**Product**
A digital high-torque servo of standard size: a small rotary actuator that turns an arm to a commanded angle and holds it there.

**Who needs it, and why**
- A firm that rents out 1/8 scale off-road cars and teaching robots.
- Hirers crash, jam and stall them. Worn drive parts are changed between hires.

**Performance at 8.4 V**
- 5.9 N m peak, for a moment.
- 2.0 N m running, a third of the time: an 8 kg pull on a 25 mm horn.
- 460 degrees a second, unloaded.
- 180 degrees of travel. It must survive being driven against its end of travel at peak torque.
- Free play at the output when new: 1 degree at most.

**Must fit**
- Tray opening 42 x 21 mm; four M4 screws at 48.5 x 10 mm.
- Output axis on the long centre line, 9.9 mm from the middle of the screw pattern.
- Standard horns: 25-tooth spline, 5.9 mm, with an M3 centre screw.
- Supply 6.0 to 8.4 V through the usual keyed three-way plug, 2.54 mm pitch. Its contacts carry 3.5 A steadily and 8 A for a second.

**Limits**
- Height to the tip of the output: 50 mm.
- Mass: 100 g.

**Environment**
- Outdoors up to 40 °C, with mud, dust and splashes: IP54.

**Service**
- Drive parts changed with a screwdriver and fingers: no press, no soldering, no new calibration.

**Volume and cost**
- 5,000 a year.
- A premium product. Life in hire counts for more than purchase price.

**Maker**
- A precision-mechanics firm with machining, gear cutting, grinding, sheet-metal and assembly departments. Its regular suppliers cover casting, plastics and rubber moulding, sintering, heat treatment, surface finishing, electronics and catalogue parts.

# The design

**1. Loads in a 21 mm wide box**

An 8 kg pull at 25 mm is 78.5 N x 0.025 m = 1.96 N m, so 2.0 N m is the running case. At stall the horn pulls 5.9 / 0.025 = 236 N. The tray opening sets the case at 40.5 x 20.5 mm.

**2. A motor and ratio caught between speed and torque**

- I take a bought brushless motor, 17 mm across and 16 long: 3,250 rpm/V, 22 mN m at 7.5 A. A brushed one is cheaper, but its brushes wear. A 20 mm can would leave 0.5 mm a side in the opening for wall and play.
- Speed allows a ratio of at most 3,250 x 8.4 / 76.7 rpm = 356. Torque asks for about 5.9 / (0.022 x 0.76) = 353, if the train passes on 76%.
- Tooth counts of 51:11, 50:11, 51:11 and 43:12 give 350. That yields about 5.9 N m and 78 rpm, with almost no reserve on either.

**3. Four stages folded on to three axes**

- Three stages would need about 7:1 each. With 11 teeth of module 0.3 the wheel's pitch circle is then 23 mm, wider than the opening.
- Four stages in one row would put the output 3 x 9.3 + 11.2 = 39.1 mm from the motor, also too long. So the train folds back. The second gear turns on pin A above the motor (x = -10.6), the first and third share pin B (x = -1.3), and the output is at x = 9.9.
- Module 0.3 is the finest hob in the shop. The last stage has module 0.4 for its higher force. The pinions are shifted outwards, because 11 or 12 plain teeth would be undercut.
- The third wheel passes 3.34 mm from the output axis, so the output's neck is 6.3 mm across.

**4. Wheels pressed on pinions**

A hob can't cut a pinion right up to a larger wheel. Each idler pinion is therefore hobbed alone, its teeth are turned down at one end, and that end is pressed 0.02 mm tight into a broached hole in its wheel. The tips centre the wheel and the flanks carry the torque. All are 16MnCr5, case-hardened.

**5. Pin B, the most loaded small part**

- The last mesh pushes with 5.9 / 0.00876 = 674 N, and the third wheel adds about 230 N. With the radial parts, pin B takes about 920 N.
- The third gear bears on the upper 6.3 mm of the 10 mm span. If sliding fits leave the pin's ends free, this bends it with 1,380 N mm. A 1.8 mm pin would see 1,380 / 0.573 = 2,410 MPa, past its yield of about 2,000. The pin is therefore 2 mm thick and sees 1,380 / 0.785 = 1,760 MPa, to be tested.
- A thicker pin would thin the first pinion, which turns on it: a 2.2 mm pin leaves a 0.25 mm wall under the teeth, against 0.35 now.
- A 5 mm steel bush holds each end, because a bare 2 mm hole would crush the aluminium.

**6. Output, bearings and stop**

- Two 6 x 10 x 2.5 bearings carry the output, the lower one inside the gear on a hollow post. A bearing 13 mm across and 3.5 or more wide would run into the stop pin's hole.
- At stall the mesh loads the lower bearing with 507 N, and the horn's pull can add 125 N. The upper one sees up to 584 N. Their static rating is about 220 N.
- A 2.5 mm dowel runs in a 190 degree pocket, 5 degrees beyond the controller's travel at each end. It takes 5.9 / 0.0065 = 908 N, and bends by 908 x 1.55 / 1.53 = 920 MPa.

**7. A case that carries pins and heat**

- Moulded plastic would be cheaper, but at stall the upper bush presses on its seat with about 440 MPa if the pin's ends are clamped (660 N and 2,170 N mm on 5 x 2.6 mm), and the motor makes 2.56² x 1 ohm = 6.5 W at 2.0 N m. I choose 7075-T6, which yields at about 500 MPa, milled and anodised black; 6061-T6 would yield at 276. Heat paste joins the motor to the case, which has four grooves outside.
- At the grooves the wall beside the motor is 0.7 mm at its thinnest.

**8. Sensing and wiring without wear**

- A potentiometer's wiper would wear, so a magnet under the output faces a Hall angle sensor. The magnet is glued in line with the stop pin, so that a spare output gear can keep the zero.
- The control board lies 0.9 mm under the motor, soldered to its pins. A header plugs it into the sensor board, so no wire runs between the boards. A silicone pad takes the power stage's heat to the bottom cover.

**9. Keeping mud out**

Rubber rings seal the shaft, the deck and the bottom cover, and a squeezed grommet seals the lead. The bottom screws' holes end in the lowest groove, outside the sealed room. The top screws have sealing rings.

**Making, at 5,000 a year**

- Case and covers: milled. No moulding or casting tool to pay off, and the bores need machining anyway.
- Gears: turned and hobbed; the steel ones are case-hardened. The output teeth that never mesh, and the stop pin's hole, get no case and stay tough.
- Spline: milled on an indexer.
- Bushes and magnet carrier: turned. Grommet: moulded. Pad: die-cut.
- Boards: made and populated by a supplier.
- Bought: motor, bearings, pins, shims, magnet, rings, screws, connectors, lead.

**Assembly and service**

1. Press the key pin, pin B in its bush, and pin A into the case.
2. Screw in the sensor board from below.
3. Slide in the motor with its pinion, and screw it to the deck from above.
4. Fit the control board with lead and grommet; solder the motor's pins from below.
5. Fit pad, seal and bottom cover.
6. Drop on the greased gears: first, shims, second, output, third.
7. Add upper bearing and rings, then the top cover.

The set is laid out with the top cover beside it, as at a gear change. It takes load only when closed, since the cover holds the upper ends of the pins and the upper bearing.

**Check against the brief**

- 5.9 N m peak: missed. The motor gives about 5.9 by calculation when cold, but about 5.5 at 40 °C, as copper then resists 8% more; it needs more reserve. Both bearings exceed their static rating, and the last teeth see 674 / (4.2 x 0.4 x 0.35) = 1,150 MPa. Repeated stalls wear gears and bearings; how many the last teeth stand is to be tested. Pin B (1,760 of 2,000 MPa) and its seats (440 of 500) stay 12% under yield by calculation; to be tested. The output needs stronger bearings, perhaps needle rollers; their size and room have to be worked out.
- 2.0 N m and 8 kg: to be tested. The lower bearing sees 214 N of about 220, too close to count on, so the stronger bearings must cover this too. Heat at 40 °C, from 6.5 W a third of the time, has to be worked out; the thermistor is there, but not the firmware that cuts the current from 70 °C.
- 460 degrees a second: not shown; 468 before friction leaves only 0.13 A for drag, which has to be worked out and tested.
- Travel: met; 190 degrees between the stops, of which the controller uses 180. End stop at peak torque: missed; the stop pin alone loads the upper bearing with 908 x 6.7 / 10 = 608 N. The last mesh adds 68 N in line and 212 N across, which makes about 710 N that the new bearings must carry too. The pin itself is to be tested, and so is its hole in the gear's uncased steel, which may give at the edge under about 780 MPa (908 N and 2,860 N mm on 2.5 x 3.2 mm). A longer pin in a deeper hole has to be worked out.
- Free play: estimated at 0.9 degrees, to be tested.
- Opening: met, 41.3 x 20.5 mm over the grommet's flange, in 42 x 21; the case has to go in tilted, lead end first.
- Screw pattern, output position, spline and plug: met; 4.5 mm holes at 48.5 x 10 mm, axis 9.9 mm from their middle, 25 teeth on 5.9 mm with M3, three ways at 2.54 mm.
- Supply: 2.6 A for the motor at 2.0 N m, 7.5 A at stall; the contacts carry 3.5 A, and 8 A for a second. The missing firmware must cut a stall back to 1.5 A after 0.6 s; to be tested, also at 6.0 V.
- Height: met, 45.3 of 50 mm.
- Mass: estimated at 92 g, to be weighed.
- IP54: to be tested.
- Service: partly met. Four screws free the cover, and the four gears above the deck then lift off by hand. Whether calibration holds depends on how closely the magnet is glued in line; that tolerance has to be set. The motor pinion is bonded on and the gear pins are pressed in, so these need the workshop. The pins must slide into the case as they do into the cover, kept from turning and dropping through; the free play this adds has to be worked out. Question to the buyer: may the motor pinion stay a workshop job?
- Crashes and life in hire: open; shock through the horn, the rotor's blow at the stop and tooth wear have to be calculated, then tested.
- Cost: not costed.

**Open points**

The model below has none of these yet, and all hold up its release:
- stronger output bearings, for stall and end stop;
- a longer stop pin, a motor with more reserve, and the firmware;
- sliding gear pins, and the buyer's answer on the motor pinion.

design.py (build123d, millimetres) builds the pieces and their assembly, and ends with product, the parts list, where each made piece names the folder of its shop programs. Its other words: bodies: what moves as one, the first standing still; joins: how the copies of a body hold; joints: a tree, each at 0 in the pose drawn; couples: gears, screws, belts and cables; cables: drawn only; order: each copy with the way it comes from, and how far; show: about six seconds of the product at work; beside: lies by the product; yearly: how many are made in a year; spec: the ratings, loads, sizes and flows of such a product; drives: what moves each axis; tools: tool points with their payload. Part 1 of 2:

FILE: design.py
"""Standard-size brushless servo with steel gears."""
import math
from typing import NamedTuple

from build123d import *


class Gear(NamedTuple):
    module: float
    teeth: int
    shift: float
    backlash: float = 0.01  # taken off each tooth

    @property
    def tip_d(self):
        return self.module * (self.teeth + 2 + 2 * self.shift)

    @property
    def root_d(self):
        return self.module * (self.teeth - 2.5 + 2 * self.shift)


# Gear train, 350 : 1
MOTOR_PINION = Gear(0.3, 11, 0.3)
FIRST_WHEEL = Gear(0.3, 51, -0.3, backlash=0.05)  # 61 teeth of module 0.25 are finer than the finest hob
FIRST_PINION = Gear(0.3, 11, 0.3)
SECOND_WHEEL = Gear(0.3, 50, 0.2, backlash=0.025)
SECOND_PINION = Gear(0.3, 11, 0.3)
THIRD_WHEEL = Gear(0.3, 51, -0.3, backlash=0.025)
THIRD_PINION = Gear(0.4, 12, 0.5)
OUTPUT_WHEEL = Gear(0.4, 43, 0)
PRESSURE_ANGLE = 20
A_X = -10.6  # motor and second gear
B_X = A_X + 9.3  # first and third gear
C_X = B_X + 11.2  # output
OUTPUT_ANGLE = -7  # from mid travel
TRAVEL, STOP_TRAVEL = 180, 190  # the controller's, and between the top cover's stops

# Case, outside; heights count from the underside
CASE_L, CASE_W, CASE_CORNER = 40.5, 20.5, 1
COVER_H = 2.7
SHOULDER_Z = 24.5  # the deck seal lies here
EDGE = 0.1  # broken edges
CHAMFER, LEAD_IN = 0.2, 0.3
GROOVES, GROOVE_W, GROOVE_PITCH, GROOVE_Z = 4, 1.7, 3.05, 9.25
GROOVE_DEPTH, CORE_R = 0.4, 9.5
SCREW_X, SCREW_Y = 17.8, 7.8
CORNERS = [(sx * SCREW_X, sy * SCREW_Y) for sx, sy in ((-1, -1), (1, -1), (1, 1), (-1, 1))]
M2, M2_PITCH, M2_DRILL, M2_CLEAR = 2, 0.4, 1.6, 2.2

# Deck
DECK_Z, LIP_Z = 25, 25.7
LIP_R, LIP_T, DECK_FILLET = 1.55, 0.6, 1.6
LIP_L, LIP_W = 2 * (SCREW_X + LIP_R), 2 * (SCREW_Y + LIP_R)
BOSS_D, BOSS_Z = 2.8, 27.2
BOSS_THREAD, BOSS_DRILLED = 4.5, 5.8
TOWER_D, TOWER_Z = 7.6, 30.9  # holds pin A over the motor pinion
SCALLOP_D = 16  # cut out of the tower round pin B, so that the first gear drops straight on
POST_FOOT_D, POST_Z, POST_BORE = 6.4, 29.2, 4.4  # carries the lower bearing; the magnet passes through it
SENSOR_SCREWS = [(4.3, -6), (4.3, 6)]
SENSOR_THREAD = 5

# Case, inside
ROOM_R = 8.55  # motor bore and mouth
ROOM_L = 2 * (ROOM_R - A_X)
LEDGE_Z = 5.4  # the control board lies against it
BOARD_ROOM_W, BOARD_ROOM_Z = 15.6, 6.9  # keeps the ledge off the board's tracks and parts
BAY_X0, BAY_X1, BAY_W, BAY_R, BAY_Z = -1, 16.5, 16.4, 4.3, 16  # room for the boards
CHANNEL_W, CHANNEL_Z = 8.6, 21  # room for the magnet
NOTCH_W, NOTCH_Z = 6, 8.3  # for the lead's grommet

# Motor
MOTOR_D, MOTOR_L, MOTOR_Z = 17, 16, 22.3  # its face is screwed to the deck, and its back stands 0.9 clear of the control board
MOTOR_SCREW, MOTOR_THREAD = (M2, 5, 3.8), 3  # ISO 7046: thread, length, head; depth of the motor's tapped holes
MOTOR_SCREW_R, MOTOR_SCREW_ANGLES = 6, (-30, 150)  # under the first and second wheel
NOSE_D, NOSE_H = 5, 1.5
NOSE_SEAT_L, CHAMBER_D, CHAMBER_Z = 2, 4.8, 27  # in the deck and the tower
VOLTS, MOTOR_OHMS, STALL_AMPS = 8.4, 1, 7.5  # the bridge and its shunt add 0.12 ohm
STALL_TORQUE = 5.9  # N m: 7.5 A at 2.94 mN m an ampere, through a greased train that passes on 76 %
MOTOR_SHAFT_D, SHAFT_FLAT, GLUE_GAP = 1.5, 0.55, 0.03  # the flat counts from the axis
ROTOR_D, ROTOR_L, ROTOR_Z = 8, 11, -14
PIP_D, PIP_H, PIP_Y, PIP_HOLE_D, PIP_HOLE_L = 2, 1, 6, 2.2, 1.4  # lets the motor in one way only
TERMINAL_R, TERMINAL_L = 6, 2.5
PHASE_PIN_D, PHASE_ANGLES = 0.8, (-30, 0, 30)
HALL_PIN_D, HALL_ANGLES = 0.45, (150, 165, 180, 195, 210)
MOTOR_PINION_Z, MOTOR_PINION_H = 24.7, 2

# Idler gears and their pins
PIN_A_D, PIN_B_D, PIN_TOP = 1.6, 2, 37.5
PIN_A_L, PIN_B_L, VENT_D = 10, 15, 0.8
PIN_PRESS, PIN_SLIP = 0.01, 0.01  # the pins are pressed in below and slide into the top cover
IDLER_PLAY, END_PLAY = 0.02, 0.05  # of the gears on their pins
BUSH_D, BUSH_L, BUSH_FLANGE_D, BUSH_FLANGE_T = 5, 3, 6.2, 0.4  # a steel bush clamps each end of pin B, which takes 920 N at stall
THRUST_Z = DECK_Z + BUSH_FLANGE_T  # the first gear stands on the lower bush's flange
SHIM_D, SHIM_BORE, SHIM_T = 3, 2.1, 0.2
STUB_D, THIRD_STUB_D, STUB_PRESS = 3.5, 5.1, 0.02  # turned-down teeth that are pressed into the wheel on this diameter
MARK_D = 5.5  # the third wheel's broach leaves a notch over each tooth
FIRST_Z, FIRST_H = 25.5, 0.7
FIRST_WEB_D, FIRST_WEB_H = 14, 0.8
FIRST_PINION_TOP = 28.75
SECOND_Z, SECOND_H = 27, 1.4
DRUM_D, DRUM_TOP, DRUM_EDGE, DRUM_FILLET = 11.1, 32.4, 0.4, 0.25
DRUM_BORE = 9
DRUM_ROOF_Z = TOWER_Z + SHIM_T
SECOND_PINION_TOP = 36.4
THIRD_PINION_Z = FIRST_PINION_TOP + END_PLAY + SHIM_T
THIRD_Z, THIRD_H = 34.1, 2
DISH_D, DISH_FLOOR_D, DISH_DEPTH, DISH_FILLET = 10.7, 9.1, 0.8, 1

# Output
OUTPUT_Z = 26.8
SKIRT_D, SKIRT_H = 15.9, 1.4
OUTPUT_FACE = 5
NECK_D, NECK_H, NECK_FILLET = 6.3, 3.6, 0.4
SEAT_H = 3.6  # for the upper bearing and the O-ring
SPLINE_TEETH, SPLINE_D, SPLINE_ROOT_D = 25, 5.9, 5.3  # standard 25T servo spline, with gaps of 90 degrees
SPLINE_L, SPLINE_RUN_OUT, SPLINE_EDGE, SPLINE_TOP = 3.9, 0.8, 0.45, 45.3
M3, M3_PITCH, M3_DRILL = 3, 0.5, 2.5  # for the horn's screw
HORN_THREAD, HORN_DRILLED = 6.5, 8.5
STOP_D, STOP_H = 2.5, 2.8
STOP_R = 6.5  # at 6.75 its hole would leave a skin of 0.1 under the teeth
STOP_L = 6  # a plain dowel
STOP_HOLE_L = STOP_L - STOP_H
HARD_X = 3.5  # the teeth beyond this never mesh; they and the stop pin's hole get no case, and stay tough
OUTPUT_BEARING = (6, 10, 2.5)  # MR106, open: bore, outside, width
BEARING_PRESS, BEARING_SLIP = 0.008, 0.006  # only the lower outer ring is pressed (N7); the others slide on by hand (g5)
OUTPUT_SEAT_D, OUTPUT_RECESS_D = OUTPUT_BEARING[0] - BEARING_SLIP, OUTPUT_BEARING[1] - BEARING_PRESS
RELIEF, OUTPUT_RELIEF_D = 0.3, 8.4  # keeps the seat's floor off the inner ring
STEM_D, STEM_L, STEM_HOLE_L, PRESS = 3, 3, 3.8, 0.02  # magnet carrier in the output gear
SHANK_D, CUP_Z, CUP_BORE, CUP_DEPTH = 4, 18.7, 3.05, 2  # it touches nothing else, and lifts out with the gear
MAGNET_D, MAGNET_H = 3, 2.5
OUTPUT_TOP = SKIRT_H + OUTPUT_FACE
UPPER_BEARING_Z = OUTPUT_Z + OUTPUT_TOP + NECK_H
CARRIER_SHOULDER = OUTPUT_Z + OUTPUT_BEARING[2] + RELIEF - CUP_Z

# Bottom cover, seals and boards
PILOT_PLAY, RIM_R = 0.04, 7.1
GLAND_Z, GLAND_H, GLAND_DEPTH = 2.8, 1.3, 0.75  # groove in the cover's spigot; the seal is squeezed by 23 % and fills 78 % of it
KEY_AT, KEY_D, KEY_L, KEY_H = (14.9, 8.9), 1.5, 5, 2  # a dowel in the case lets the cover on one way only
KEY_HOLE_D, KEY_HOLE_L = 1.65, 2.15  # in the cover
COVER_FLOOR = 1.2
PEDESTAL_X0, PEDESTAL_X1, PEDESTAL_Z, WELL_R = -2, 8, 4.1, 2.1
HEAT_PAD_L, HEAT_PAD_W, HEAT_PAD_T, HEAT_PAD_Z, HEAT_PAD_PLAY = 8, 12, 1, 3.8, 0.4  # soft gap filler, squeezed by a fifth
HEAT_PAD_X = (PEDESTAL_X0 + PEDESTAL_X1) / 2
SHAFT_CORD, DECK_CORD = 1, 0.7
COVER_CORD = 1
CONTROL_T, BOARD_PLAY = 0.8, 0.15
CONTROL_Z = LEDGE_Z - CONTROL_T
RIM_Z = CONTROL_Z - BOARD_PLAY  # the cover's rim stands clear of the board, which the thermal pad holds against its ledge
PHASE_HOLE, HALL_HOLE, LEAD_HOLE, HEADER_HOLE = 1, 0.65, 1.1, 0.65
LEAD_X, LEAD_PAD_PITCH = 11.3, 2.2
HEADER_AT, HEADER_PITCH, HEADER_PIN = (11.7, -5.2), 1.27, 0.4  # four pins lead from the control board up into the sensor board
SENSOR_X0, SENSOR_X1, SENSOR_W, SENSOR_R, SENSOR_T = 1.5, 14.7, 16.2, 2.5, 1
SENSOR_Z = BAY_Z - SENSOR_T
SOCKET_SIZE, SOCKET_DEPTH = (5.5, 1.8, 4.3), 3.3
HEADER_SIZE, HEADER_TIP, HEADER_TAIL = (5.1, 2.1, 5), 2.8, 1.6
FLANGE_W, FLANGE_T, LEAD_Z = 7.8, 0.8, 6.7  # grommet
GROMMET_W, GROMMET_H = 6.7, 6.2  # squeezed by a tenth in its notch, so that it seals and grips the lead
LEAD_D = 1.3  # 22 AWG
CURL_R, CURL_TWIST = 4, 30  # bend of the lead
PLUG_SIZE, PLUG_PITCH, CRIMP_L = (14, 7.9, 2.6), 2.54, 3  # JR servo plug
PLUG_AT = (0, 17)
CASE_SCREW = (M2, 8, 3.8)  # ISO 7046: thread, length, head
SINK = 0.05  # countersunk heads lie this far under the face
HEAD_H, SINK_D = 1.2, 4  # height of an ISO 7046 M2 head with its rim, and the countersink that takes it
SINK_RIM = SINK + HEAD_H - (SINK_D - M2) / 2  # the countersink's cone starts this far under the face

# Top cover; heights as when it is on
TOP_Z0 = SHOULDER_Z + 0.55  # it rests on the lip and squeezes the deck seal by a fifth
TOP_Z, CAP_D, CAP_Z = 37.8, 13, 41.2  # roof, and the cap over the upper bearing
PANEL_W, PANEL_Z, PANEL_BEVEL = 17, 39.5, 0.6  # raised middle of the roof
TAB_L, TAB_Z, TAB_T, TAB_CORNER = 54.5, 30, 2.5, 2.5  # standard servo tabs
TAB_HOLES, TAB_HOLE_D, TAB_SLOT_W = (48.5, 10), 4.5, 3  # standard servo mounting pattern
GEAR_ROOM_D, OUTPUT_ROOM_D, OUTPUT_ROOM_Z, CEILING_Z = 16.4, 18.6, 33.5, 36.5
BOSS_ROOM_D, BEARING_ROOM_D, STOP_SLOT_W = 3, 10.6, 4.4
STOP_SEAT_D, STOP_SEAT_L = 2.6, 0.6  # each end of the slot is a seat that fits the pin
STOP_SEAT_ANGLE = STOP_TRAVEL / 2 - math.degrees((STOP_SEAT_D - STOP_D) / 2 / STOP_R)
STOP_SLOT_ANGLE = STOP_SEAT_ANGLE - math.degrees(((STOP_SLOT_W - STOP_SEAT_D) / 2 + STOP_SEAT_L) / STOP_R)
PIN_BOSS_D, PIN_BOSS_Z, BUSH_SEAT_Z, PIN_HOLE_Z = 7.4, 35.8, 38.8, 38  # hold the upper bush and the end of pin A
CAP_SEAT_D, CAP_SEAT_Z = 10.01, UPPER_BEARING_Z + OUTPUT_BEARING[2] + END_PLAY  # slides over the upper bearing
SEAL_BORE, SEAL_BORE_L, CAP_HOLE_D = 7.65, 1.2, 6.3  # squeezes the shaft seal by 16 %
TOP_SCREW = (M2, 14, 3.8)
TOP_AT = (52, 0)

UP = (Align.CENTER, Align.CENTER, Align.MIN)
DOWN = (Align.CENTER, Align.CENTER, Align.MAX)


def polar(radius, degrees):
    return radius * math.cos(math.radians(degrees)), radius * math.sin(math.radians(degrees))


def half_tooth(gear, radius):
    """Half the angle, in degrees, that an involute tooth fills at this radius."""
    alpha = math.radians(PRESSURE_ANGLE)
    pitch_r = gear.module * gear.teeth / 2
    thickness = gear.module * (math.pi / 2 + 2 * gear.shift * math.tan(alpha)) - gear.backlash
    here = math.acos(min(1, pitch_r * math.cos(alpha) / radius))
    return math.degrees(thickness / (2 * pitch_r) + math.tan(alpha) - alpha - math.tan(here) + here)


def tooth_gaps(gear):
    """The gaps that the hob cuts; one tooth stands on +X."""
    pitch = 360 / gear.teeth
    foot, top = gear.root_d / 2 + 0.2 * gear.module, gear.tip_d / 2 + 0.05 * gear.module
    radii = [foot + (top - foot) * k / 5 for k in range(6)]
    near = [polar(r, half_tooth(gear, r)) for r in radii]
    far = [polar(r, pitch - half_tooth(gear, r)) for r in radii]
    with BuildSketch() as gap:
        with BuildLine():
            Spline(near)
            Polyline(near[-1], polar(top + gear.module, pitch / 2), far[-1])
            Spline(far)
            ThreePointArc(near[0], polar(gear.root_d / 2, pitch / 2), far[0])
        make_face()
    with BuildSketch() as gaps:
        with PolarLocations(0, gear.teeth):
            add(gap.sketch)
    return gaps.sketch


def socket_pilot(pinion):
    return round(pinion.root_d + 0.2, 1)


def socket_outline(pinion, stub_d, mark_d=None):
    """Corners of the broached hole that grips a pinion's turned-down teeth by their tips; the flanks fit size on size, and key it."""
    inner, outer = socket_pilot(pinion) / 2 + 0.02, (stub_d - STUB_PRESS) / 2
    flank = [(r, half_tooth(pinion, r)) for r in (inner + (outer - inner) * k / 4 for k in range(5))]
    crown = [(outer, 3.5)] + ([(mark_d / 2, 2)] if mark_d else [])
    tooth = [(r, -a) for r, a in flank + crown] + (flank + crown)[::-1]
    return [polar(r, a + k * 360 / pinion.teeth) for k in range(pinion.teeth) for r, a in tooth]


def socket(pinion, stub_d, mark_d=None):
    with BuildSketch() as hole:
        Polygon(*socket_outline(pinion, stub_d, mark_d), align=None)
    return hole.sketch


def section(*corners):
    """Half section of a round piece, from (diameter, height) corners."""
    with BuildSketch(Plane.XZ) as half:
        Polygon(*[(d / 2, z) for d, z in corners], align=None)
    return half.sketch


def footprint(length=CASE_L, corner=CASE_CORNER):
    with BuildSketch() as plan:
        Rectangle(length, CASE_W)
        chamfer(plan.vertices(), corner)
    return plan.sketch


MOTOR_SCREWS = [polar(MOTOR_SCREW_R, a) for a in MOTOR_SCREW_ANGLES]


def make_middle_case():
    with BuildPart() as case:
        extrude(footprint().moved(Pos(Z=COVER_H)), amount=SHOULDER_Z - COVER_H)
        chamfer(case.edges().filter_by(Plane.XY), EDGE)

        # Cooling fins
        with BuildSketch(*[Plane.XY.offset(GROOVE_Z + k * GROOVE_PITCH) for k in range(GROOVES)]):
            Rectangle(CASE_L + 2, CASE_W + 2)
            RectangleRounded(CASE_L - 2 * GROOVE_DEPTH, CASE_W - 2 * GROOVE_DEPTH, CORE_R, mode=Mode.SUBTRACT)
        extrude(amount=GROOVE_W, mode=Mode.SUBTRACT)

        # Deck with its lip and the top cover's four bosses
        with BuildSketch(Plane.XY.offset(SHOULDER_Z)):
            RectangleRounded(LIP_L, LIP_W, LIP_R)
        extrude(amount=LIP_Z - SHOULDER_Z)
        with BuildSketch(Plane.XY.offset(DECK_Z)) as tray:
            Rectangle(LIP_L - 2 * LIP_T, LIP_W - 2 * LIP_T)
            with Locations(*CORNERS):
                Circle(BOSS_D / 2, mode=Mode.SUBTRACT)
            fillet(tray.vertices(), DECK_FILLET)
        extrude(amount=LIP_Z - DECK_Z, mode=Mode.SUBTRACT)
        with Locations(*[(x, y, LIP_Z) for x, y in CORNERS]):
            Cylinder(BOSS_D / 2, BOSS_Z - LIP_Z, align=UP)
        chamfer(case.edges().group_by(Axis.Z)[-1], EDGE)

        # Tower and bearing post
        with Locations((A_X, 0, DECK_Z)):
            Cylinder(TOWER_D / 2, TOWER_Z - DECK_Z, align=UP)
        chamfer(case.edges().group_by(Axis.Z)[-1], LEAD_IN)
        with Locations((B_X, 0, DECK_Z)):
            Cylinder(SCALLOP_D / 2, TOWER_Z - DECK_Z, align=UP, mode=Mode.SUBTRACT)
        with Locations((C_X, 0, DECK_Z)):
            Cylinder(POST_FOOT_D / 2, OUTPUT_Z - DECK_Z, align=UP)
            Cylinder(OUTPUT_SEAT_D / 2, POST_Z - DECK_Z, align=UP)
        chamfer(case.edges().filter_by_position(Axis.Z, POST_Z, POST_Z).filter_by(GeomType.CIRCLE).sort_by(Axis.X)[-1], LEAD_IN)

        # Rooms for motor, boards and magnet, open below
        with BuildSketch(Plane.XY.offset(COVER_H)):
            SlotOverall(ROOM_L, 2 * ROOM_R)
        extrude(amount=LEDGE_Z - COVER_H, mode=Mode.SUBTRACT)
        chamfer(case.faces().sort_by(Axis.Z)[0].inner_wires()[0].edges(), LEAD_IN)
        with Locations((A_X, 0, COVER_H)):
            Cylinder(ROOM_R, MOTOR_Z - COVER_H, align=UP, mode=Mode.SUBTRACT)
            Cylinder(NOSE_D / 2, MOTOR_Z + NOSE_SEAT_L - COVER_H, align=UP, mode=Mode.SUBTRACT)
            Cylinder(CHAMBER_D / 2, CHAMBER_Z - COVER_H, align=UP, mode=Mode.SUBTRACT)
        with BuildSketch(Plane.XY.offset(COVER_H)):
            with Locations(((BAY_X0 + BAY_X1) / 2, 0)):
                RectangleRounded(BAY_X1 - BAY_X0, BAY_W, BAY_R)
        extrude(amount=BAY_Z - COVER_H, mode=Mode.SUBTRACT)
        with BuildSketch(Plane.XY.offset(COVER_H)):
            with Locations(((A_X + C_X) / 2, 0)):
                SlotCenterToCenter(C_X - A_X, CHANNEL_W)
        extrude(amount=CHANNEL_Z - COVER_H, mode=Mode.SUBTRACT)
        with BuildSketch(Plane.XY.offset(COVER_H)):
            with Locations(((A_X + BAY_X0 + BAY_R) / 2, 0)):
                Rectangle(BAY_X0 + BAY_R - A_X, BOARD_ROOM_W)
        extrude(amount=BOARD_ROOM_Z - COVER_H, mode=Mode.SUBTRACT)
        with Locations((CASE_L / 2, 0, COVER_H)):
            Box(CASE_L / 2 - C_X, NOTCH_W, NOTCH_Z - COVER_H, align=(Align.MAX, Align.CENTER, Align.MIN), mode=Mode.SUBTRACT)

        # Seats of the motor's pip, the cover's key, pin A and pin B's bush; the magnet's way
        with Locations((A_X, PIP_Y, MOTOR_Z)):
            Cylinder(PIP_HOLE_D / 2, PIP_HOLE_L, align=UP, mode=Mode.SUBTRACT)
        with Locations(Plane((*KEY_AT, COVER_H), z_dir=(0, 0, -1))):
            CounterSinkHole((KEY_D - PIN_PRESS) / 2, KEY_D / 2 + EDGE, KEY_L - KEY_H, 90)
        with Locations((A_X, 0, TOWER_Z)):
            CounterSinkHole((PIN_A_D - PIN_PRESS) / 2, PIN_A_D / 2 + EDGE, TOWER_Z - (PIN_TOP - PIN_A_L), 90)
            Hole(VENT_D / 2, TOWER_Z - DECK_Z)
        for x, top, d in ((B_X, DECK_Z, BUSH_D), (C_X, POST_Z, POST_BORE)):
            with Locations((x, 0, top)):
                CounterSinkHole(d / 2, d / 2 + CHAMFER, top - CHANNEL_Z, 90)

        # Screw holes; those of the bottom cover open into the lowest groove
        with Locations(*[(x, y, BOSS_Z) for x, y in CORNERS]):
            CounterSinkHole(M2 / 2, M2 / 2 + EDGE, BOSS_THREAD, 90)
            Cylinder(M2_DRILL / 2, BOSS_DRILLED, align=DOWN, mode=Mode.SUBTRACT)
        with Locations(*[(x, y, COVER_H) for x, y in CORNERS]):
            Cylinder(M2 / 2, GROOVE_Z - COVER_H, align=UP, mode=Mode.SUBTRACT)
        with Locations(*[(A_X + x, y, DECK_Z - SINK_RIM) for x, y in MOTOR_SCREWS]):
            CounterSinkHole(M2_CLEAR / 2, SINK_D / 2, DECK_Z - SINK_RIM - MOTOR_Z, 90)
        with Locations(*[(x, y, DECK_Z) for x, y in SENSOR_SCREWS]):
            CounterSinkHole(M2 / 2, M2 / 2 + EDGE, SENSOR_THREAD, 90)
        with Locations(*[(x, y, BAY_Z) for x, y in SENSOR_SCREWS]):
            Cylinder(M2_CLEAR / 2, DECK_Z - SENSOR_THREAD - BAY_Z, align=UP, mode=Mode.SUBTRACT)
    return case.part


def make_bottom_cover():
    with BuildPart() as cover:
        extrude(footprint(), amount=COVER_H)
        chamfer(cover.edges().filter_by(Plane.XY), EDGE)
        with BuildSketch(Plane.XY.offset(COVER_H)):
            SlotCenterToCenter(-2 * A_X, 2 * (ROOM_R - PILOT_PLAY))
        extrude(amount=RIM_Z - COVER_H)
        chamfer(cover.edges().group_by(Axis.Z)[-1], EDGE)
        with BuildSketch(Plane.XY.offset(GLAND_Z)):
            Rectangle(CASE_L, CASE_W)
            SlotCenterToCenter(-2 * A_X, 2 * (ROOM_R - GLAND_DEPTH), mode=Mode.SUBTRACT)
        extrude(amount=GLAND_H, mode=Mode.SUBTRACT)
        with BuildSketch(Plane.XY.offset(PEDESTAL_Z)):
            SlotCenterToCenter(-2 * A_X, 2 * RIM_R)
        extrude(amount=RIM_Z - PEDESTAL_Z, mode=Mode.SUBTRACT)

        # Wells for the board's logic and the solder joints, on both sides of the heat pedestal
        with BuildSketch(Plane.XY.offset(COVER_FLOOR)) as wells:
            SlotCenterToCenter(-2 * A_X, 2 * RIM_R)
            with Locations((HEAT_PAD_X, 0)):
                Rectangle(PEDESTAL_X1 - PEDESTAL_X0, CASE_W, mode=Mode.SUBTRACT)
            fillet(wells.vertices().filter_by_position(Axis.X, PEDESTAL_X0 - EDGE, PEDESTAL_X1 + EDGE), WELL_R)
        extrude(amount=PEDESTAL_Z - COVER_FLOOR, mode=Mode.SUBTRACT)
        with BuildSketch(Plane.XY.offset(HEAT_PAD_Z)):
            with Locations((HEAT_PAD_X, 0)):
                RectangleRounded(HEAT_PAD_L + HEAT_PAD_PLAY, HEAT_PAD_W + HEAT_PAD_PLAY, WELL_R)
        extrude(amount=PEDESTAL_Z - HEAT_PAD_Z, mode=Mode.SUBTRACT)
        with Locations(Plane.XY.offset(SINK_RIM).reverse()):
            with Locations(*CORNERS):
                CounterSinkHole(M2_CLEAR / 2, SINK_D / 2, COVER_H - SINK_RIM, 90)
        with Locations((*KEY_AT, COVER_H)):
            Hole(KEY_HOLE_D / 2, KEY_HOLE_L)
    return cover.part


def make_top_cover():
    with BuildPart() as cover:
        extrude(footprint().moved(Pos(Z=TOP_Z0)), amount=TOP_Z - TOP_Z0)
        chamfer(cover.edges().group_by(Axis.Z)[-1], CHAMFER)
        with BuildSketch(Plane.XY.offset(TOP_Z)):
            SlotCenterToCenter(-2 * A_X, PANEL_W)
        extrude(amount=PANEL_Z - TOP_Z)
        chamfer(cover.edges().group_by(Axis.Z)[-1], PANEL_BEVEL)
        with Locations((C_X, 0, PANEL_Z)):
            Cylinder(CAP_D / 2, CAP_Z - PANEL_Z, align=UP)
        chamfer(cover.edges().group_by(Axis.Z)[-1], LEAD_IN)

        # Mounting tabs, their holes open to the ends
        with BuildSketch(Plane.XY.offset(TAB_Z)):
            add(footprint(TAB_L, TAB_CORNER))
            with GridLocations(*TAB_HOLES, 2, 2):
                Circle(TAB_HOLE_D / 2, mode=Mode.SUBTRACT)
            with GridLocations(TAB_L, TAB_HOLES[1], 2, 2):
                Rectangle(TAB_L - TAB_HOLES[0], TAB_SLOT_W, mode=Mode.SUBTRACT)
        extrude(amount=TAB_T)

        # Rebate for the deck's lip, and rooms for its bosses and the gears
        with BuildSketch(Plane.XY.offset(TOP_Z0)):
            RectangleRounded(LIP_L + 2 * PILOT_PLAY, LIP_W + 2 * PILOT_PLAY, LIP_R + PILOT_PLAY)
        extrude(amount=LIP_Z - TOP_Z0, mode=Mode.SUBTRACT)
        with Locations(*[(x, y, TOP_Z0) for x, y in CORNERS]):
            Cylinder(BOSS_ROOM_D / 2, BOSS_Z + EDGE - TOP_Z0, align=UP, mode=Mode.SUBTRACT)
        for end_x, height in ((C_X, OUTPUT_ROOM_Z), (B_X, CEILING_Z)):
            with BuildSketch(Plane.XY.offset(TOP_Z0)):
                with Locations(((A_X + end_x) / 2, 0)):
                    SlotCenterToCenter(end_x - A_X, GEAR_ROOM_D)
            extrude(amount=height - TOP_Z0, mode=Mode.SUBTRACT)

        # Round the output: the stop pin's slot, the bearing's seat and the seal's bore
        with BuildSketch(Plane.XY.offset(TOP_Z0)):
            with Locations((C_X, 0)):
                SlotArc(Edge.make_circle(STOP_R, start_angle=-STOP_SLOT_ANGLE, end_angle=STOP_SLOT_ANGLE), STOP_SLOT_W)
                with Locations(polar(STOP_R, -STOP_SEAT_ANGLE), polar(STOP_R, STOP_SEAT_ANGLE)):
                    Circle(STOP_SEAT_D / 2)
        extrude(amount=CEILING_Z - TOP_Z0, mode=Mode.SUBTRACT)
        with Locations((C_X, 0, TOP_Z0)):
            for d, height in ((OUTPUT_ROOM_D, OUTPUT_ROOM_Z), (BEARING_ROOM_D, CEILING_Z), (CAP_SEAT_D, CAP_SEAT_Z),
                              (SEAL_BORE, CAP_SEAT_Z + SEAL_BORE_L), (CAP_HOLE_D, CAP_Z)):
                Cylinder(d / 2, height - TOP_Z0, align=UP, mode=Mode.SUBTRACT)
        for d, height in ((CAP_SEAT_D, CEILING_Z), (SEAL_BORE, CAP_SEAT_Z)):
            with Locations((C_X, 0, height)):
                Cone(d / 2 + CHAMFER, d / 2, CHAMFER, align=UP, mode=Mode.SUBTRACT)

        # Seats of pin A and of pin B's bush, which reaches into the third wheel's dish
        with Locations((B_X, 0, PIN_BOSS_Z)):
            Cylinder(PIN_BOSS_D / 2, CEILING_Z - PIN_BOSS_Z, align=UP)
        for x, d, mouth, floor in ((A_X, PIN_A_D + PIN_SLIP, CEILING_Z, PIN_HOLE_Z), (B_X, BUSH_D, PIN_BOSS_Z, BUSH_SEAT_Z)):
            with Locations(Plane((x, 0, mouth), z_dir=(0, 0, -1))):
                CounterSinkHole(d / 2, d / 2 + EDGE, floor - mouth, 90)
        with Locations(*[(x, y, TOP_Z - SINK_RIM) for x, y in CORNERS]):
            CounterSinkHole(M2_CLEAR / 2, SINK_D / 2, TOP_Z - SINK_RIM - TOP_Z0, 90)
    return cover.part


def pin_bush(bore):
    """Its flange stands on z = 0."""
    with BuildPart() as bush:
        Cylinder(BUSH_FLANGE_D / 2, BUSH_FLANGE_T, align=UP)
        Cylinder((BUSH_D + PRESS) / 2, BUSH_L, align=UP)
        chamfer(bush.edges().group_by(Axis.Z)[-1], CHAMFER)
        with Locations(Plane.XY.reverse()):
            CounterSinkHole(bore / 2, bore / 2 + EDGE, BUSH_L, 90)
    return bush.part


def make_deck_bush():
    return pin_bush(PIN_B_D - PIN_PRESS)


def make_cover_bush():
    return pin_bush(PIN_B_D + PIN_SLIP)


def pinion_profile(gear, face, stub_d, stub_l):
    """Blank of an idler pinion, its stub on z = 0."""
    top = stub_l + face
    return [(0, 0), (stub_d - 2 * EDGE, 0), (stub_d, EDGE), (stub_d, stub_l), (gear.tip_d, stub_l),
            (gear.tip_d, top - EDGE), (gear.tip_d - 2 * EDGE, top), (0, top)]


FIRST_PINION_BLANK = pinion_profile(FIRST_PINION, FIRST_PINION_TOP - FIRST_Z - FIRST_WEB_H, STUB_D, FIRST_Z + FIRST_WEB_H - THRUST_Z)
SECOND_PINION_BLANK = pinion_profile(SECOND_PINION, SECOND_PINION_TOP - DRUM_TOP, STUB_D, DRUM_TOP - DRUM_ROOF_Z)
THIRD_PINION_BLANK = pinion_profile(THIRD_PINION, THIRD_Z - THIRD_PINION_Z, THIRD_STUB_D, THIRD_H - DISH_DEPTH)


def idler_pinion(gear, blank, pin_d):
    """The bore is reamed soft, and lapped at assembly once the pinion is in its wheel; the shop grinds no bore this small"""
    with BuildPart() as pinion:
        revolve(section(*blank), Axis.Z)
        extrude(tooth_gaps(gear), amount=blank[-1][1], mode=Mode.SUBTRACT)
        Hole((pin_d + IDLER_PLAY) / 2)
        chamfer(pinion.edges().filter_by(lambda edge: edge.is_closed).group_by(SortBy.LENGTH)[0], EDGE)
    return pinion.part


def make_first_pinion():
    return idler_pinion(FIRST_PINION, FIRST_PINION_BLANK, PIN_B_D)


def make_second_pinion():
    return idler_pinion(SECOND_PINION, SECOND_PINION_BLANK, PIN_A_D)


def make_third_pinion():
    return idler_pinion(THIRD_PINION, THIRD_PINION_BLANK, PIN_B_D)


def make_motor_pinion():
    with BuildPart() as pinion:
        Cylinder(MOTOR_PINION.tip_d / 2, MOTOR_PINION_H, align=UP)
        chamfer(pinion.edges().group_by(Axis.Z)[-1], CHAMFER)
        extrude(tooth_gaps(MOTOR_PINION), amount=MOTOR_PINION_H, mode=Mode.SUBTRACT)
        with BuildSketch() as bore:
            Circle((MOTOR_SHAFT_D + GLUE_GAP) / 2)
            split(bisect_by=Plane.YZ.offset(SHAFT_FLAT + GLUE_GAP / 2), keep=Keep.BOTTOM)
        extrude(bore.sketch, amount=MOTOR_PINION_H, mode=Mode.SUBTRACT)
        with Locations(Plane.XY.reverse()):
            CounterSinkHole(SHAFT_FLAT, MOTOR_SHAFT_D / 2 + CHAMFER, MOTOR_PINION_H, 90)
    return pinion.part


def make_first_wheel():
    with BuildPart() as wheel:
        revolve(section((0, 0), (FIRST_WHEEL.tip_d, 0), (FIRST_WHEEL.tip_d, FIRST_H), (FIRST_WEB_D + 2 * EDGE, FIRST_H),
                        (FIRST_WEB_D, FIRST_WEB_H), (0, FIRST_WEB_H)), Axis.Z)
        extrude(tooth_gaps(FIRST_WHEEL), amount=FIRST_WEB_H, mode=Mode.SUBTRACT)
        extrude(socket(FIRST_PINION, STUB_D), amount=FIRST_WEB_H, mode=Mode.SUBTRACT)
    return wheel.part


def make_second_wheel():
    top = DRUM_TOP - SECOND_Z
    with BuildPart() as wheel:
        Cylinder(SECOND_WHEEL.tip_d / 2, SECOND_H, align=UP)
        chamfer(wheel.edges().group_by(Axis.Z)[-1], EDGE)
        Cylinder(DRUM_D / 2, top, align=UP)
        fillet(wheel.edges().group_by(Axis.Z)[-1], DRUM_EDGE)
        fillet(wheel.edges().filter_by_position(Axis.Z, SECOND_H, SECOND_H).sort_by(SortBy.LENGTH)[0], DRUM_FILLET)
        Cylinder(DRUM_BORE / 2, DRUM_ROOF_Z - SECOND_Z, align=UP, mode=Mode.SUBTRACT)
        Cone(DRUM_BORE / 2 + LEAD_IN, DRUM_BORE / 2, LEAD_IN, align=UP, mode=Mode.SUBTRACT)
        extrude(tooth_gaps(SECOND_WHEEL), amount=SECOND_H, mode=Mode.SUBTRACT)
        extrude(socket(SECOND_PINION, STUB_D), amount=top, mode=Mode.SUBTRACT)
    return wheel.part


def make_third_wheel():
    with BuildPart() as wheel:
        Cylinder(THIRD_WHEEL.tip_d / 2, THIRD_H, align=UP)
        chamfer(wheel.edges().group_by(Axis.Z)[-1], CHAMFER)
        with Locations((0, 0, THIRD_H)):
            Cone(DISH_FLOOR_D / 2, DISH_D / 2, DISH_DEPTH, align=DOWN, mode=Mode.SUBTRACT)
        fillet(wheel.edges().filter_by(GeomType.CIRCLE).sort_by(SortBy.RADIUS)[0], DISH_FILLET)
        extrude(tooth_gaps(THIRD_WHEEL), amount=THIRD_H, mode=Mode.SUBTRACT)
        extrude(socket(THIRD_PINION, THIRD_STUB_D, MARK_D), amount=THIRD_H, mode=Mode.SUBTRACT)
    return wheel.part


def spline_gap():
    """One vee gap on +X, from the spline's tip down to its run-out."""
    root, depth = SPLINE_ROOT_D / 2, (SPLINE_D - SPLINE_ROOT_D) / 2
    with BuildPart(mode=Mode.PRIVATE) as gap:
        for z, bottom in ((0, root), (-SPLINE_L, root), (-SPLINE_L - SPLINE_RUN_OUT, root + depth + 0.02)):
            with BuildSketch(Plane.XY.offset(z)):
                Polygon((bottom, 0), (bottom + 1.1 * depth, -1.1 * depth), (bottom + 1.1 * depth, 1.1 * depth), align=None)
        loft(ruled=True)
    return gap.part


def make_output_gear():
    width, top = OUTPUT_BEARING[2], SPLINE_TOP - OUTPUT_Z
    with BuildPart() as gear:
        Cylinder(SKIRT_D / 2, SKIRT_H, align=UP)
        chamfer(gear.edges().group_by(Axis.Z)[0], CHAMFER)
        with Locations((0, 0, SKIRT_H)):
            Cylinder(OUTPUT_WHEEL.tip_d / 2, OUTPUT_FACE, align=UP)
        chamfer(gear.edges().group_by(Axis.Z)[-1], LEAD_IN)
        Cylinder(NECK_D / 2, OUTPUT_TOP + NECK_H, align=UP)
        fillet(gear.edges().filter_by_position(Axis.Z, OUTPUT_TOP, OUTPUT_TOP).sort_by(SortBy.LENGTH)[0], NECK_FILLET)
        Cylinder(OUTPUT_SEAT_D / 2, OUTPUT_TOP + NECK_H + SEAT_H, align=UP)
        Cylinder(SPLINE_D / 2, top, align=UP)
        chamfer(gear.edges().group_by(Axis.Z)[-1], SPLINE_EDGE)
        extrude(tooth_gaps(OUTPUT_WHEEL), amount=OUTPUT_TOP, mode=Mode.SUBTRACT)
        with Locations((0, 0, top)):
            with PolarLocations(0, SPLINE_TEETH):
                add(spline_gap(), mode=Mode.SUBTRACT)

        # From above: the horn's thread and the stop pin's hole
        with Locations((0, 0, top)):
            CounterSinkHole(M3 / 2, M3 / 2 + CHAMFER, HORN_THREAD, 90)
            Cylinder(M3_DRILL / 2, HORN_DRILLED, align=DOWN, mode=Mode.SUBTRACT)
        with Locations((STOP_R, 0, OUTPUT_TOP)):
            CounterSinkHole((STOP_D - PIN_PRESS) / 2, STOP_D / 2 + EDGE, STOP_HOLE_L, 90)

        # From below: the seats of the lower bearing and the magnet carrier
        Cylinder(OUTPUT_RECESS_D / 2, width, align=UP, mode=Mode.SUBTRACT)
        Cone(OUTPUT_RECESS_D / 2 + LEAD_IN, OUTPUT_RECESS_D / 2, LEAD_IN, align=UP, mode=Mode.SUBTRACT)
        Cylinder(OUTPUT_RELIEF_D / 2, width + RELIEF, align=UP, mode=Mode.SUBTRACT)
        with Locations(Plane((0, 0, width + RELIEF), z_dir=(0, 0, -1))):
            CounterSinkHole(STEM_D / 2, STEM_D / 2 + CHAMFER, STEM_HOLE_L, 90)
    return gear.part


def make_magnet_carrier():
    with BuildPart() as carrier:
        Cylinder(SHANK_D / 2, CARRIER_SHOULDER, align=UP)
        Cylinder((STEM_D + PRESS) / 2, CARRIER_SHOULDER + STEM_L, align=UP)
        chamfer(carrier.edges().group_by(Axis.Z)[-1], LEAD_IN)
        Cylinder(CUP_BORE / 2, CUP_DEPTH, align=UP, mode=Mode.SUBTRACT)
        Cone(CUP_BORE / 2 + EDGE, CUP_BORE / 2, EDGE, align=UP, mode=Mode.SUBTRACT)
    return carrier.part


def make_grommet():
    """Drawn from the middle of the case's end face, at the joint with the bottom cover."""
    wall = CASE_L / 2 - BAY_X1
    with BuildPart() as grommet:
        with BuildSketch():
            Rectangle(wall, GROMMET_W, align=(Align.MAX, Align.CENTER))
            with Locations((FLANGE_T / 2, 0), (-wall - FLANGE_T / 2, 0)):
                RectangleRounded(FLANGE_T, FLANGE_W, LEAD_IN)
        extrude(amount=GROMMET_H)
        with Locations((-A_X - CASE_L / 2, 0)):
            Cylinder(ROOM_R, LEDGE_Z - COVER_H, align=UP, mode=Mode.SUBTRACT)  # continues the mouth, for the cover's seal
        with BuildSketch(Plane.YZ):
            with Locations((0, LEAD_Z - COVER_H)):
                SlotCenterToCenter(2 * LEAD_D, LEAD_D)
        extrude(amount=2 * wall, both=True, mode=Mode.SUBTRACT)
    return grommet.part


def make_thermal_pad():
    with BuildPart() as pad:
        with BuildSketch():
            RectangleRounded(HEAT_PAD_L, HEAT_PAD_W, WELL_R)
        extrude(amount=HEAT_PAD_T)
    return pad.part


PHASE_PINS = [polar(TERMINAL_R, a) for a in PHASE_ANGLES]
HALL_PINS = [polar(TERMINAL_R, a) for a in HALL_ANGLES]
LEAD_PADS = [(LEAD_X, k * LEAD_PAD_PITCH) for k in (-1, 0, 1)]
HEADER_PADS = [(HEADER_AT[0] + k * HEADER_PITCH, HEADER_AT[1]) for k in (-1.5, -0.5, 0.5, 1.5)]


def make_control_board():
    with BuildPart() as board:
        with BuildSketch():
            SlotCenterToCenter(-2 * A_X, 2 * (ROOM_R - BOARD_PLAY))
            for places, d in ((PHASE_PINS, PHASE_HOLE), (HALL_PINS, HALL_HOLE)):
                with Locations(*[(A_X + x, y) for x, y in places]):
                    Circle(d / 2, mode=Mode.SUBTRACT)
            for places, d in ((LEAD_PADS, LEAD_HOLE), (HEADER_PADS, HEADER_HOLE)):
                with Locations(*places):
                    Circle(d / 2, mode=Mode.SUBTRACT)
        extrude(amount=CONTROL_T)
    return board.part


def make_sensor_board():
    with BuildPart() as board:
        with BuildSketch():
            with Locations(((SENSOR_X0 + SENSOR_X1) / 2, 0)):
                RectangleRounded(SENSOR_X1 - SENSOR_X0, SENSOR_W, SENSOR_R)
            with Locations(*SENSOR_SCREWS):
                Circle(M2_CLEAR / 2, mode=Mode.SUBTRACT)
        extrude(amount=SENSOR_T)
    return board.part


# Bought pieces


def make_motor_stator():
    """Can, windings and Hall sensors, with the front face on z = 0. The pins leave through a plastic end cap."""
    with BuildPart() as stator:
        Cylinder(MOTOR_D / 2, MOTOR_L, align=DOWN)
        Cylinder((NOSE_D - PRESS) / 2, NOSE_H, align=UP)
        chamfer(stator.edges().filter_by(GeomType.CIRCLE).group_by(SortBy.RADIUS)[-1] + stator.edges().group_by(Axis.Z)[-1], LEAD_IN)
        for places, d in ((PHASE_PINS, PHASE_PIN_D), (HALL_PINS, HALL_PIN_D)):
            with Locations(*[(x, y, -MOTOR_L) for x, y in places]):
                Cylinder(d / 2, TERMINAL_L, align=DOWN)
        with Locations((0, 0, ROTOR_Z - RELIEF)):
            Cylinder(ROTOR_D / 2 + RELIEF, ROTOR_L + 2 * RELIEF, align=UP, mode=Mode.SUBTRACT)
        Hole(MOTOR_SHAFT_D / 2 + 0.02)
        with Locations((0, PIP_Y)):
            Cylinder(PIP_D / 2, PIP_H, align=UP)
        with Locations(*MOTOR_SCREWS):
            Hole(M2 / 2, MOTOR_THREAD)
    return stator.part


def make_motor_rotor():
    with BuildPart() as rotor:
        with Locations((0, 0, MOTOR_PINION_Z + MOTOR_PINION_H - MOTOR_Z)):
            Cylinder(MOTOR_SHAFT_D / 2, MOTOR_PINION_Z + MOTOR_PINION_H - MOTOR_Z + MOTOR_L - RELIEF, align=DOWN)
        chamfer(rotor.edges().group_by(Axis.Z)[-1], EDGE)
        with Locations((SHAFT_FLAT, 0, MOTOR_PINION_Z - MOTOR_Z)):
            Box(MOTOR_SHAFT_D, MOTOR_SHAFT_D, MOTOR_PINION_H, align=(Align.MIN, Align.CENTER, Align.MIN), mode=Mode.SUBTRACT)
        with Locations((0, 0, ROTOR_Z)):
            Cylinder(ROTOR_D / 2, ROTOR_L, align=UP)
    return rotor.part


def inner_ring(bore, outside, width):
    """Inner ring of an open ball bearing, with its balls and their crown cage."""
    depth, pitch_r = (outside - bore) / 2, (outside + bore) / 4
    with BuildPart() as ring:
        Cylinder(bore / 2 + 0.25 * depth, width, align=UP)
        Hole(bore / 2)
        chamfer(ring.edges().filter_by(GeomType.CIRCLE).group_by(SortBy.RADIUS)[0], EDGE)
        with Locations((0, 0, width / 2)):
            with PolarLocations(pitch_r, 10):
                Sphere(0.3 * depth, rotation=(0, 0, 180))
        with BuildSketch(Plane.XY.offset(width / 2 + 0.1 * depth)):
            Circle(pitch_r + 0.13 * depth)
            Circle(pitch_r - 0.13 * depth, mode=Mode.SUBTRACT)
        extrude(amount=0.3 * depth)
    return ring.part


def outer_ring(bore, outside, width):
    depth, pitch_r = (outside - bore) / 2, (outside + bore) / 4
    with BuildPart() as ring:
        Cylinder(outside / 2, width, align=UP)
        chamfer(ring.edges().filter_by(GeomType.CIRCLE), EDGE)
        Hole(outside / 2 - 0.25 * depth)
        with Locations((0, 0, width / 2)):
            Torus(pitch_r, 0.3 * depth + 0.01, mode=Mode.SUBTRACT)
    return ring.part


def make_output_bearing_inner_ring():
    return inner_ring(*OUTPUT_BEARING)


def make_output_bearing_outer_ring():
    return outer_ring(*OUTPUT_BEARING)


def rod(d, length, edge):
    with BuildPart() as bar:
        Cylinder(d / 2, length, align=UP)
        chamfer(bar.edges().filter_by(GeomType.CIRCLE), edge)
    return bar.part


def make_short_gear_pin():
    return rod(PIN_A_D, PIN_A_L, 0.15)


def make_long_gear_pin():
    return rod(PIN_B_D, PIN_B_L, 0.15)


def make_stop_pin():
    return rod(STOP_D, STOP_L, 0.15)


def make_key_pin():
    return rod(KEY_D, KEY_L, 0.15)


def make_magnet():
    return rod(MAGNET_D, MAGNET_H, CHAMFER)


def make_shim():
    with BuildPart() as shim:
        Cylinder(SHIM_D / 2, SHIM_T, align=UP)
        Hole(SHIM_BORE / 2)
    return shim.part


def make_shaft_seal():
    with BuildPart() as ring:
        Torus((OUTPUT_SEAT_D - PRESS + SHAFT_CORD) / 2, SHAFT_CORD / 2)
    return ring.part


def stretched_ring(plan, cord):
    """An O-ring as it lies along the outline of plan."""
    path = plan.face().outer_wire()
    with BuildPart() as ring:
        with BuildSketch(Plane(path @ 0, z_dir=path % 0)):
            Circle(cord / 2)
        sweep(path=path)
    return ring.part


def make_deck_seal():
    with BuildSketch() as plan:
        RectangleRounded(LIP_L + DECK_CORD, LIP_W + DECK_CORD, LIP_R + DECK_CORD / 2)
    return stretched_ring(plan.sketch, DECK_CORD)


def make_cover_seal():
    with BuildSketch() as plan:
        SlotCenterToCenter(-2 * A_X, 2 * ROOM_R - GLAND_DEPTH)
    return stretched_ring(plan.sketch, COVER_CORD)


def countersunk_screw(d, length, head_d):
    with BuildPart() as screw:
        revolve(section((0, 0), (head_d, 0), (head_d, (head_d - d) / 2 - HEAD_H), (d, -HEAD_H), (d, 0.1 * d - length), (0.8 * d, -length),
                        (0, -length)), Axis.Z)
        with BuildSketch():
            Rectangle(0.5 * head_d, 0.12 * head_d)
            Rectangle(0.12 * head_d, 0.5 * head_d)
        extrude(amount=-0.2 * head_d, mode=Mode.SUBTRACT)
    return screw.part


def make_case_screw():
    return countersunk_screw(*CASE_SCREW)


def make_top_screw():
    return countersunk_screw(*TOP_SCREW)


def make_motor_screw():
    return countersunk_screw(*MOTOR_SCREW)


def make_sensor_screw():
    with BuildPart() as screw:
        Cylinder(M2 / 2, DECK_Z - SENSOR_Z, align=DOWN)
        chamfer(screw.edges().group_by(Axis.Z)[0], 0.24)
        Cylinder(1.9, M2, align=UP)
        chamfer(screw.edges().group_by(Axis.Z)[-1], CHAMFER)
        with BuildSketch(Plane.XY.offset(M2)):
            RegularPolygon(0.75, 6, major_radius=False)
        extrude(amount=-1, mode=Mode.SUBTRACT)
    return screw.part


def make_sensor_socket():
    """Hangs under z = 0, with its four funnels downward."""
    with BuildPart() as body:
        Box(*SOCKET_SIZE, align=DOWN)
        with BuildSketch(Plane.XY.offset(-SOCKET_SIZE[2])) as mouths:
            with GridLocations(HEADER_PITCH, 1, 4, 1):
                Rectangle(HEADER_PIN, HEADER_PIN - PRESS)
        extrude(mouths.sketch, amount=SOCKET_DEPTH, mode=Mode.SUBTRACT)
        chamfer([edge for mouth in body.faces().sort_by(Axis.Z)[0].inner_wires() for edge in mouth.edges()], LEAD_IN)
    return body.part


def make_sensor_plug():
    """Stacking header; its body stands on z = 0."""
    with BuildPart() as body:
        Box(*HEADER_SIZE, align=UP)
        with Locations((0, 0, -HEADER_TAIL)):
            with GridLocations(HEADER_PITCH, 1, 4, 1):
                Box(HEADER_PIN, HEADER_PIN, HEADER_TAIL + HEADER_SIZE[2] + HEADER_TIP, align=UP)
        chamfer(body.edges().group_by(Axis.Z)[-1], EDGE)
    return body.part

def make_lead_plug():
    """Lies on z = 0; the wires enter on x = 0, and two bevels key it."""
    length, _, height = PLUG_SIZE
    with BuildPart() as body:
        Box(*PLUG_SIZE, align=(Align.MAX, Align.CENTER, Align.MIN))
        chamfer(body.edges().filter_by(Axis.X).group_by(Axis.Z)[0], 0.6)
        for x, size in ((0, 1.7), (-length, 1)):
            with Locations((x, 0, height / 2)):
                with GridLocations(1, PLUG_PITCH, 1, 3):
                    Box(2 * CRIMP_L, size, size, mode=Mode.SUBTRACT)
        with Locations((-0.65 * length, 0, height)):
            with GridLocations(1, PLUG_PITCH, 1, 3):
                Box(3, 1.5, 0.8, mode=Mode.SUBTRACT)  # windows of the contacts' latches
    return body.part


def meshed(angle, gear, mate, toward):
    """The angle of mate when gear stands at angle; mate lies in the direction toward."""
    return toward + 180 + (180 - (angle - toward) * gear.teeth) / mate.teeth


THIRD_ANGLE = meshed(OUTPUT_ANGLE, OUTPUT_WHEEL, THIRD_PINION, 180) % 360
SECOND_ANGLE = meshed(THIRD_ANGLE, THIRD_WHEEL, SECOND_PINION, 180) % 360
FIRST_ANGLE = meshed(SECOND_ANGLE, SECOND_WHEEL, FIRST_PINION, 0) % 360
MOTOR_ANGLE = meshed(FIRST_ANGLE, FIRST_WHEEL, MOTOR_PINION, 180) % 360

if __name__ == "__main__":
    FLIP = Rot(X=180)
    inner, outer, shim = make_output_bearing_inner_ring(), make_output_bearing_outer_ring(), make_shim()
    case_screw, top_screw, sensor_screw, motor_screw = make_case_screw(), make_top_screw(), make_sensor_screw(), make_motor_screw()
    stop_x, stop_y = polar(STOP_R, OUTPUT_ANGLE)
    assembly = Compound(children=[
        Location((0, 0, 0)) * make_middle_case(),  # Middle case-1
        Location((0, 0, 0)) * make_bottom_cover(),  # Bottom cover-1
        *[Location((x, y, SINK)) * FLIP * case_screw for x, y in CORNERS],  # Case screw
        Location((*KEY_AT, COVER_H - KEY_H)) * make_key_pin(),  # Key pin-1
        Location((0, 0, GLAND_Z + GLAND_H / 2)) * make_cover_seal(),  # Cover seal-1
        Location((0, 0, SHOULDER_Z + DECK_CORD / 2)) * make_deck_seal(),  # Deck seal-1
        Location((A_X, 0, MOTOR_Z)) * make_motor_stator(),  # Motor stator-1
        Location((A_X, 0, MOTOR_Z), MOTOR_ANGLE) * make_motor_rotor(),  # Motor rotor-1
        Location((A_X, 0, MOTOR_PINION_Z), MOTOR_ANGLE) * make_motor_pinion(),  # Motor pinion-1
        *[Location((A_X + x, y, DECK_Z - SINK)) * motor_screw for x, y in MOTOR_SCREWS],  # Motor screw
        Location((B_X, 0, THRUST_Z)) * FLIP * make_deck_bush(),  # Deck bush-1
        Location((A_X, 0, PIN_TOP - PIN_A_L)) * make_short_gear_pin(),  # Short gear pin-1
        Location((B_X, 0, PIN_TOP - PIN_B_L)) * make_long_gear_pin(),  # Long gear pin-1
        Location((B_X, 0, FIRST_Z), FIRST_ANGLE) * make_first_wheel(),  # First wheel-1
        Location((B_X, 0, THRUST_Z), FIRST_ANGLE) * make_first_pinion(),  # First pinion-1
        Location((A_X, 0, TOWER_Z)) * shim,  # Shim-1
        Location((A_X, 0, SECOND_Z), SECOND_ANGLE) * make_second_wheel(),  # Second wheel-1
        Location((A_X, 0, DRUM_ROOF_Z), SECOND_ANGLE) * make_second_pinion(),  # Second pinion-1
        Location((B_X, 0, THIRD_PINION_Z - SHIM_T)) * shim,  # Shim-2
        Location((B_X, 0, THIRD_Z), THIRD_ANGLE) * make_third_wheel(),  # Third wheel-1
        Location((B_X, 0, THIRD_Z + THIRD_H - DISH_DEPTH), THIRD_ANGLE) * FLIP * make_third_pinion(),  # Third pinion-1
        Location((C_X, 0, OUTPUT_Z), OUTPUT_ANGLE) * make_output_gear(),  # Output gear-1
        Location((C_X + stop_x, stop_y, OUTPUT_Z + OUTPUT_TOP + STOP_H - STOP_L)) * make_stop_pin(),  # Stop pin-1
        *[Location((C_X, 0, z)) * inner for z in (OUTPUT_Z, UPPER_BEARING_Z)],  # Output bearing inner ring
        *[Location((C_X, 0, z)) * outer for z in (OUTPUT_Z, UPPER_BEARING_Z)],  # Output bearing outer ring
        Location((C_X, 0, UPPER_BEARING_Z + OUTPUT_BEARING[2] + SHAFT_CORD / 2)) * make_shaft_seal(),  # Shaft seal-1
        Location((C_X, 0, CUP_Z)) * make_magnet_carrier(),  # Magnet carrier-1
        Location((C_X, 0, CUP_Z + CUP_DEPTH - MAGNET_H)) * make_magnet(),  # Magnet-1
        Location((0, 0, SENSOR_Z)) * make_sensor_board(),  # Sensor board-1
        *[Location((x, y, SENSOR_Z)) * FLIP * sensor_screw for x, y in SENSOR_SCREWS],  # Sensor screw
        Location((*HEADER_AT, SENSOR_Z)) * make_sensor_socket(),  # Sensor socket-1
        Location((*HEADER_AT, LEDGE_Z)) * make_sensor_plug(),  # Sensor plug-1
        Location((0, 0, CONTROL_Z)) * make_control_board(),  # Control board-1
        Location((HEAT_PAD_X, 0, HEAT_PAD_Z)) * make_thermal_pad(),  # Thermal pad-1
        Location((CASE_L / 2, 0, COVER_H)) * make_grommet(),  # Grommet-1
        Location((*PLUG_AT, 0)) * make_lead_plug(),  # Lead plug-1
        Location((*TOP_AT, -TOP_Z0), 90) * make_top_cover(),  # Top cover-1
        Location((*TOP_AT, -TOP_Z0), 90) * Location((B_X, 0, PIN_BOSS_Z - BUSH_FLANGE_T)) * make_cover_bush(),  # Cover bush-1
        *[Location((*TOP_AT, 0), 90) * Location((x, y, TOP_SCREW[1])) * top_screw for x, y in CORNERS],  # Top screw
    ])

GEAR_STEEL = "case-hardening steel 16MnCr5"
CASE_ALLOY, BRASS, BUSH_STEEL, SEAL_RUBBER = "aluminium 7075-T6", "brass C360", "alloy steel 42CrMo4", "rubber NBR"
MOTOR = "brushless servo motor 17 x 16 with Hall sensors, 8.4 V, 1 ohm, 3250 KV, 22 mN m at 7.5 A, shaft 1.5 with a flat, face tapped 2 x M2"
MR106 = "ball bearing MR106, 6 x 10 x 2.5, open, greased, radial play MC3"
GREASE = "synthetic lithium grease with MoS2, NLGI 2"  # 0.4 g in all, on pins, bores, shims, teeth, bearing seats and seals
RETAINER = "anaerobic retaining compound"  # the stop pin's hole is reamed before the furnace, and may open by as much as its press fit
HEAT_PASTE = "silicone heat paste, not conducting"  # between the motor and its bore, and a dab between the motor and its thermistor
Z, BELOW = [0, 0, 1], [0, 0, -1]
TOP_SCREWS = [f"Top screw-{k}" for k in (1, 2, 3, 4)]


def made(name, material, finish):
    return {name: {"folder": name.lower().replace(" ", "_"), "material": material, "finish": finish}}


def screw_thread(screw, pitch):
    d, length, _ = screw
    return [{"male": True, "d": d, "pitch": pitch, "from": [0, 0, -HEAD_H], "to": [0, 0, -length]}]


def put(copies, way=None, travel=None, **notes):
    return {"put": copies, **({"from": way, "travel": travel} if way else {}), **notes}


def lead_wire(k, colour):
    """One wire of the lead: from its pad through the grommet and, twisting, round the back of the case to the plug."""
    out_x, (back, up) = (CASE_L + FLANGE_T) / 2, polar(1, -k * CURL_TWIST)
    plug_x, plug_y, plug_z = PLUG_AT[0], PLUG_AT[1] - k * PLUG_PITCH, PLUG_SIZE[2] / 2
    return {"d": LEAD_D, "finish": colour, "through": [
        ["case", [*LEAD_PADS[k + 1], LEDGE_Z + LEAD_D / 2], [1, 0, 0]],
        ["case", [BAY_X1 - FLANGE_T, k * LEAD_D, LEAD_Z], [1, 0, 0]],
        ["case", [out_x, k * LEAD_D, LEAD_Z], [1, 0, 0]],
        ["case", [out_x + CURL_R, k * LEAD_D + CURL_R * back, LEAD_Z + CURL_R * up], [0, back, up]],
        ["case", [out_x - CURL_R, plug_y, LEAD_Z - (1 + k) * LEAD_D], [-1, 0, -0.2]],
        ["case", [plug_x, plug_y, plug_z], [-1, 0, 0]],
        ["case", [plug_x - CRIMP_L, plug_y, plug_z], [-1, 0, 0]]]}


product = {
    "name": "Digital high-torque servo, top cover off",
    "yearly": 5000,
    "pieces": {
        **made("Middle case", CASE_ALLOY, "black anodised"),
        **made("Bottom cover", CASE_ALLOY, "black anodised"),
        **made("Top cover", CASE_ALLOY, "black anodised"),
        **made("Motor pinion", BRASS, "brass"),
        **made("First wheel", GEAR_STEEL, "steel"),
        **made("First pinion", GEAR_STEEL, "steel"),
        **made("Second wheel", GEAR_STEEL, "steel"),
        **made("Second pinion", GEAR_STEEL, "steel"),
        **made("Third wheel", GEAR_STEEL, "steel"),
        **made("Third pinion", GEAR_STEEL, "steel"),
        **made("Output gear", GEAR_STEEL, "steel"),
        **made("Deck bush", BUSH_STEEL, "steel"),
        **made("Cover bush", BUSH_STEEL, "steel"),
        **made("Magnet carrier", BRASS, "brass"),
        **made("Grommet", SEAL_RUBBER, "black rubber"),
        **made("Thermal pad", "silicone", "grey rubber"),
        **made("Control board", "FR4", "green"),
        **made("Sensor board", "FR4", "green"),
        "Motor stator": {"bought": MOTOR, "material": "steel and copper", "finish": "nickel", "grams": 16,
                         "threads": [{"male": False, "d": M2, "pitch": M2_PITCH, "from": [x, y, 0], "to": [x, y, -MOTOR_THREAD]} for x, y in MOTOR_SCREWS]},
        "Motor rotor": {"bought": MOTOR, "material": "steel and neodymium", "finish": "steel", "grams": 4.3},
        "Output bearing inner ring": {"bought": MR106, "material": "bearing steel", "finish": "steel", "grams": 0.27},
        "Output bearing outer ring": {"bought": MR106, "material": "bearing steel", "finish": "steel", "grams": 0.28},
        "Short gear pin": {"bought": "hardened dowel pin 1.6 m6 x 10, ground", "material": "hardened steel, 60 HRC", "finish": "ground steel", "grams": 0.16},
        "Long gear pin": {"bought": "hardened dowel pin 2 m6 x 15, ground", "material": "hardened steel, 60 HRC", "finish": "ground steel", "grams": 0.37},
        "Stop pin": {"bought": "hardened dowel pin 2.5 m6 x 6, ISO 8734", "material": "hardened steel, 60 HRC", "finish": "ground steel", "grams": 0.23},
        "Key pin": {"bought": "ISO2338 1.5x5", "finish": "steel"},
        "Shim": {"bought": "shim washer 2.1 x 3 x 0.2", "material": "hardened steel", "finish": "steel", "grams": 0.006},
        "Magnet": {"bought": "disc magnet 3 x 2.5, N35, magnetised across", "material": "neodymium", "finish": "nickel", "grams": 0.13},
        "Shaft seal": {"bought": "O-ring 5.8 x 1, NBR", "material": SEAL_RUBBER, "finish": "black rubber", "grams": 0.02},
        "Deck seal": {"bought": "O-ring 34 x 0.7, NBR", "material": SEAL_RUBBER, "finish": "black rubber", "grams": 0.05},
        "Cover seal": {"bought": "O-ring 28 x 1, NBR", "material": SEAL_RUBBER, "finish": "black rubber", "grams": 0.09},
        "Case screw": {"bought": "countersunk screw ISO 7046 M2 x 8, with a locking patch", "material": "steel", "finish": "blackened steel", "grams": 0.2,
                       "threads": screw_thread(CASE_SCREW, M2_PITCH)},
        "Top screw": {"bought": "countersunk sealing screw M2 x 14, with an O-ring under the head and a locking patch", "material": "steel",
                      "finish": "blackened steel", "grams": 0.33, "threads": screw_thread(TOP_SCREW, M2_PITCH)},
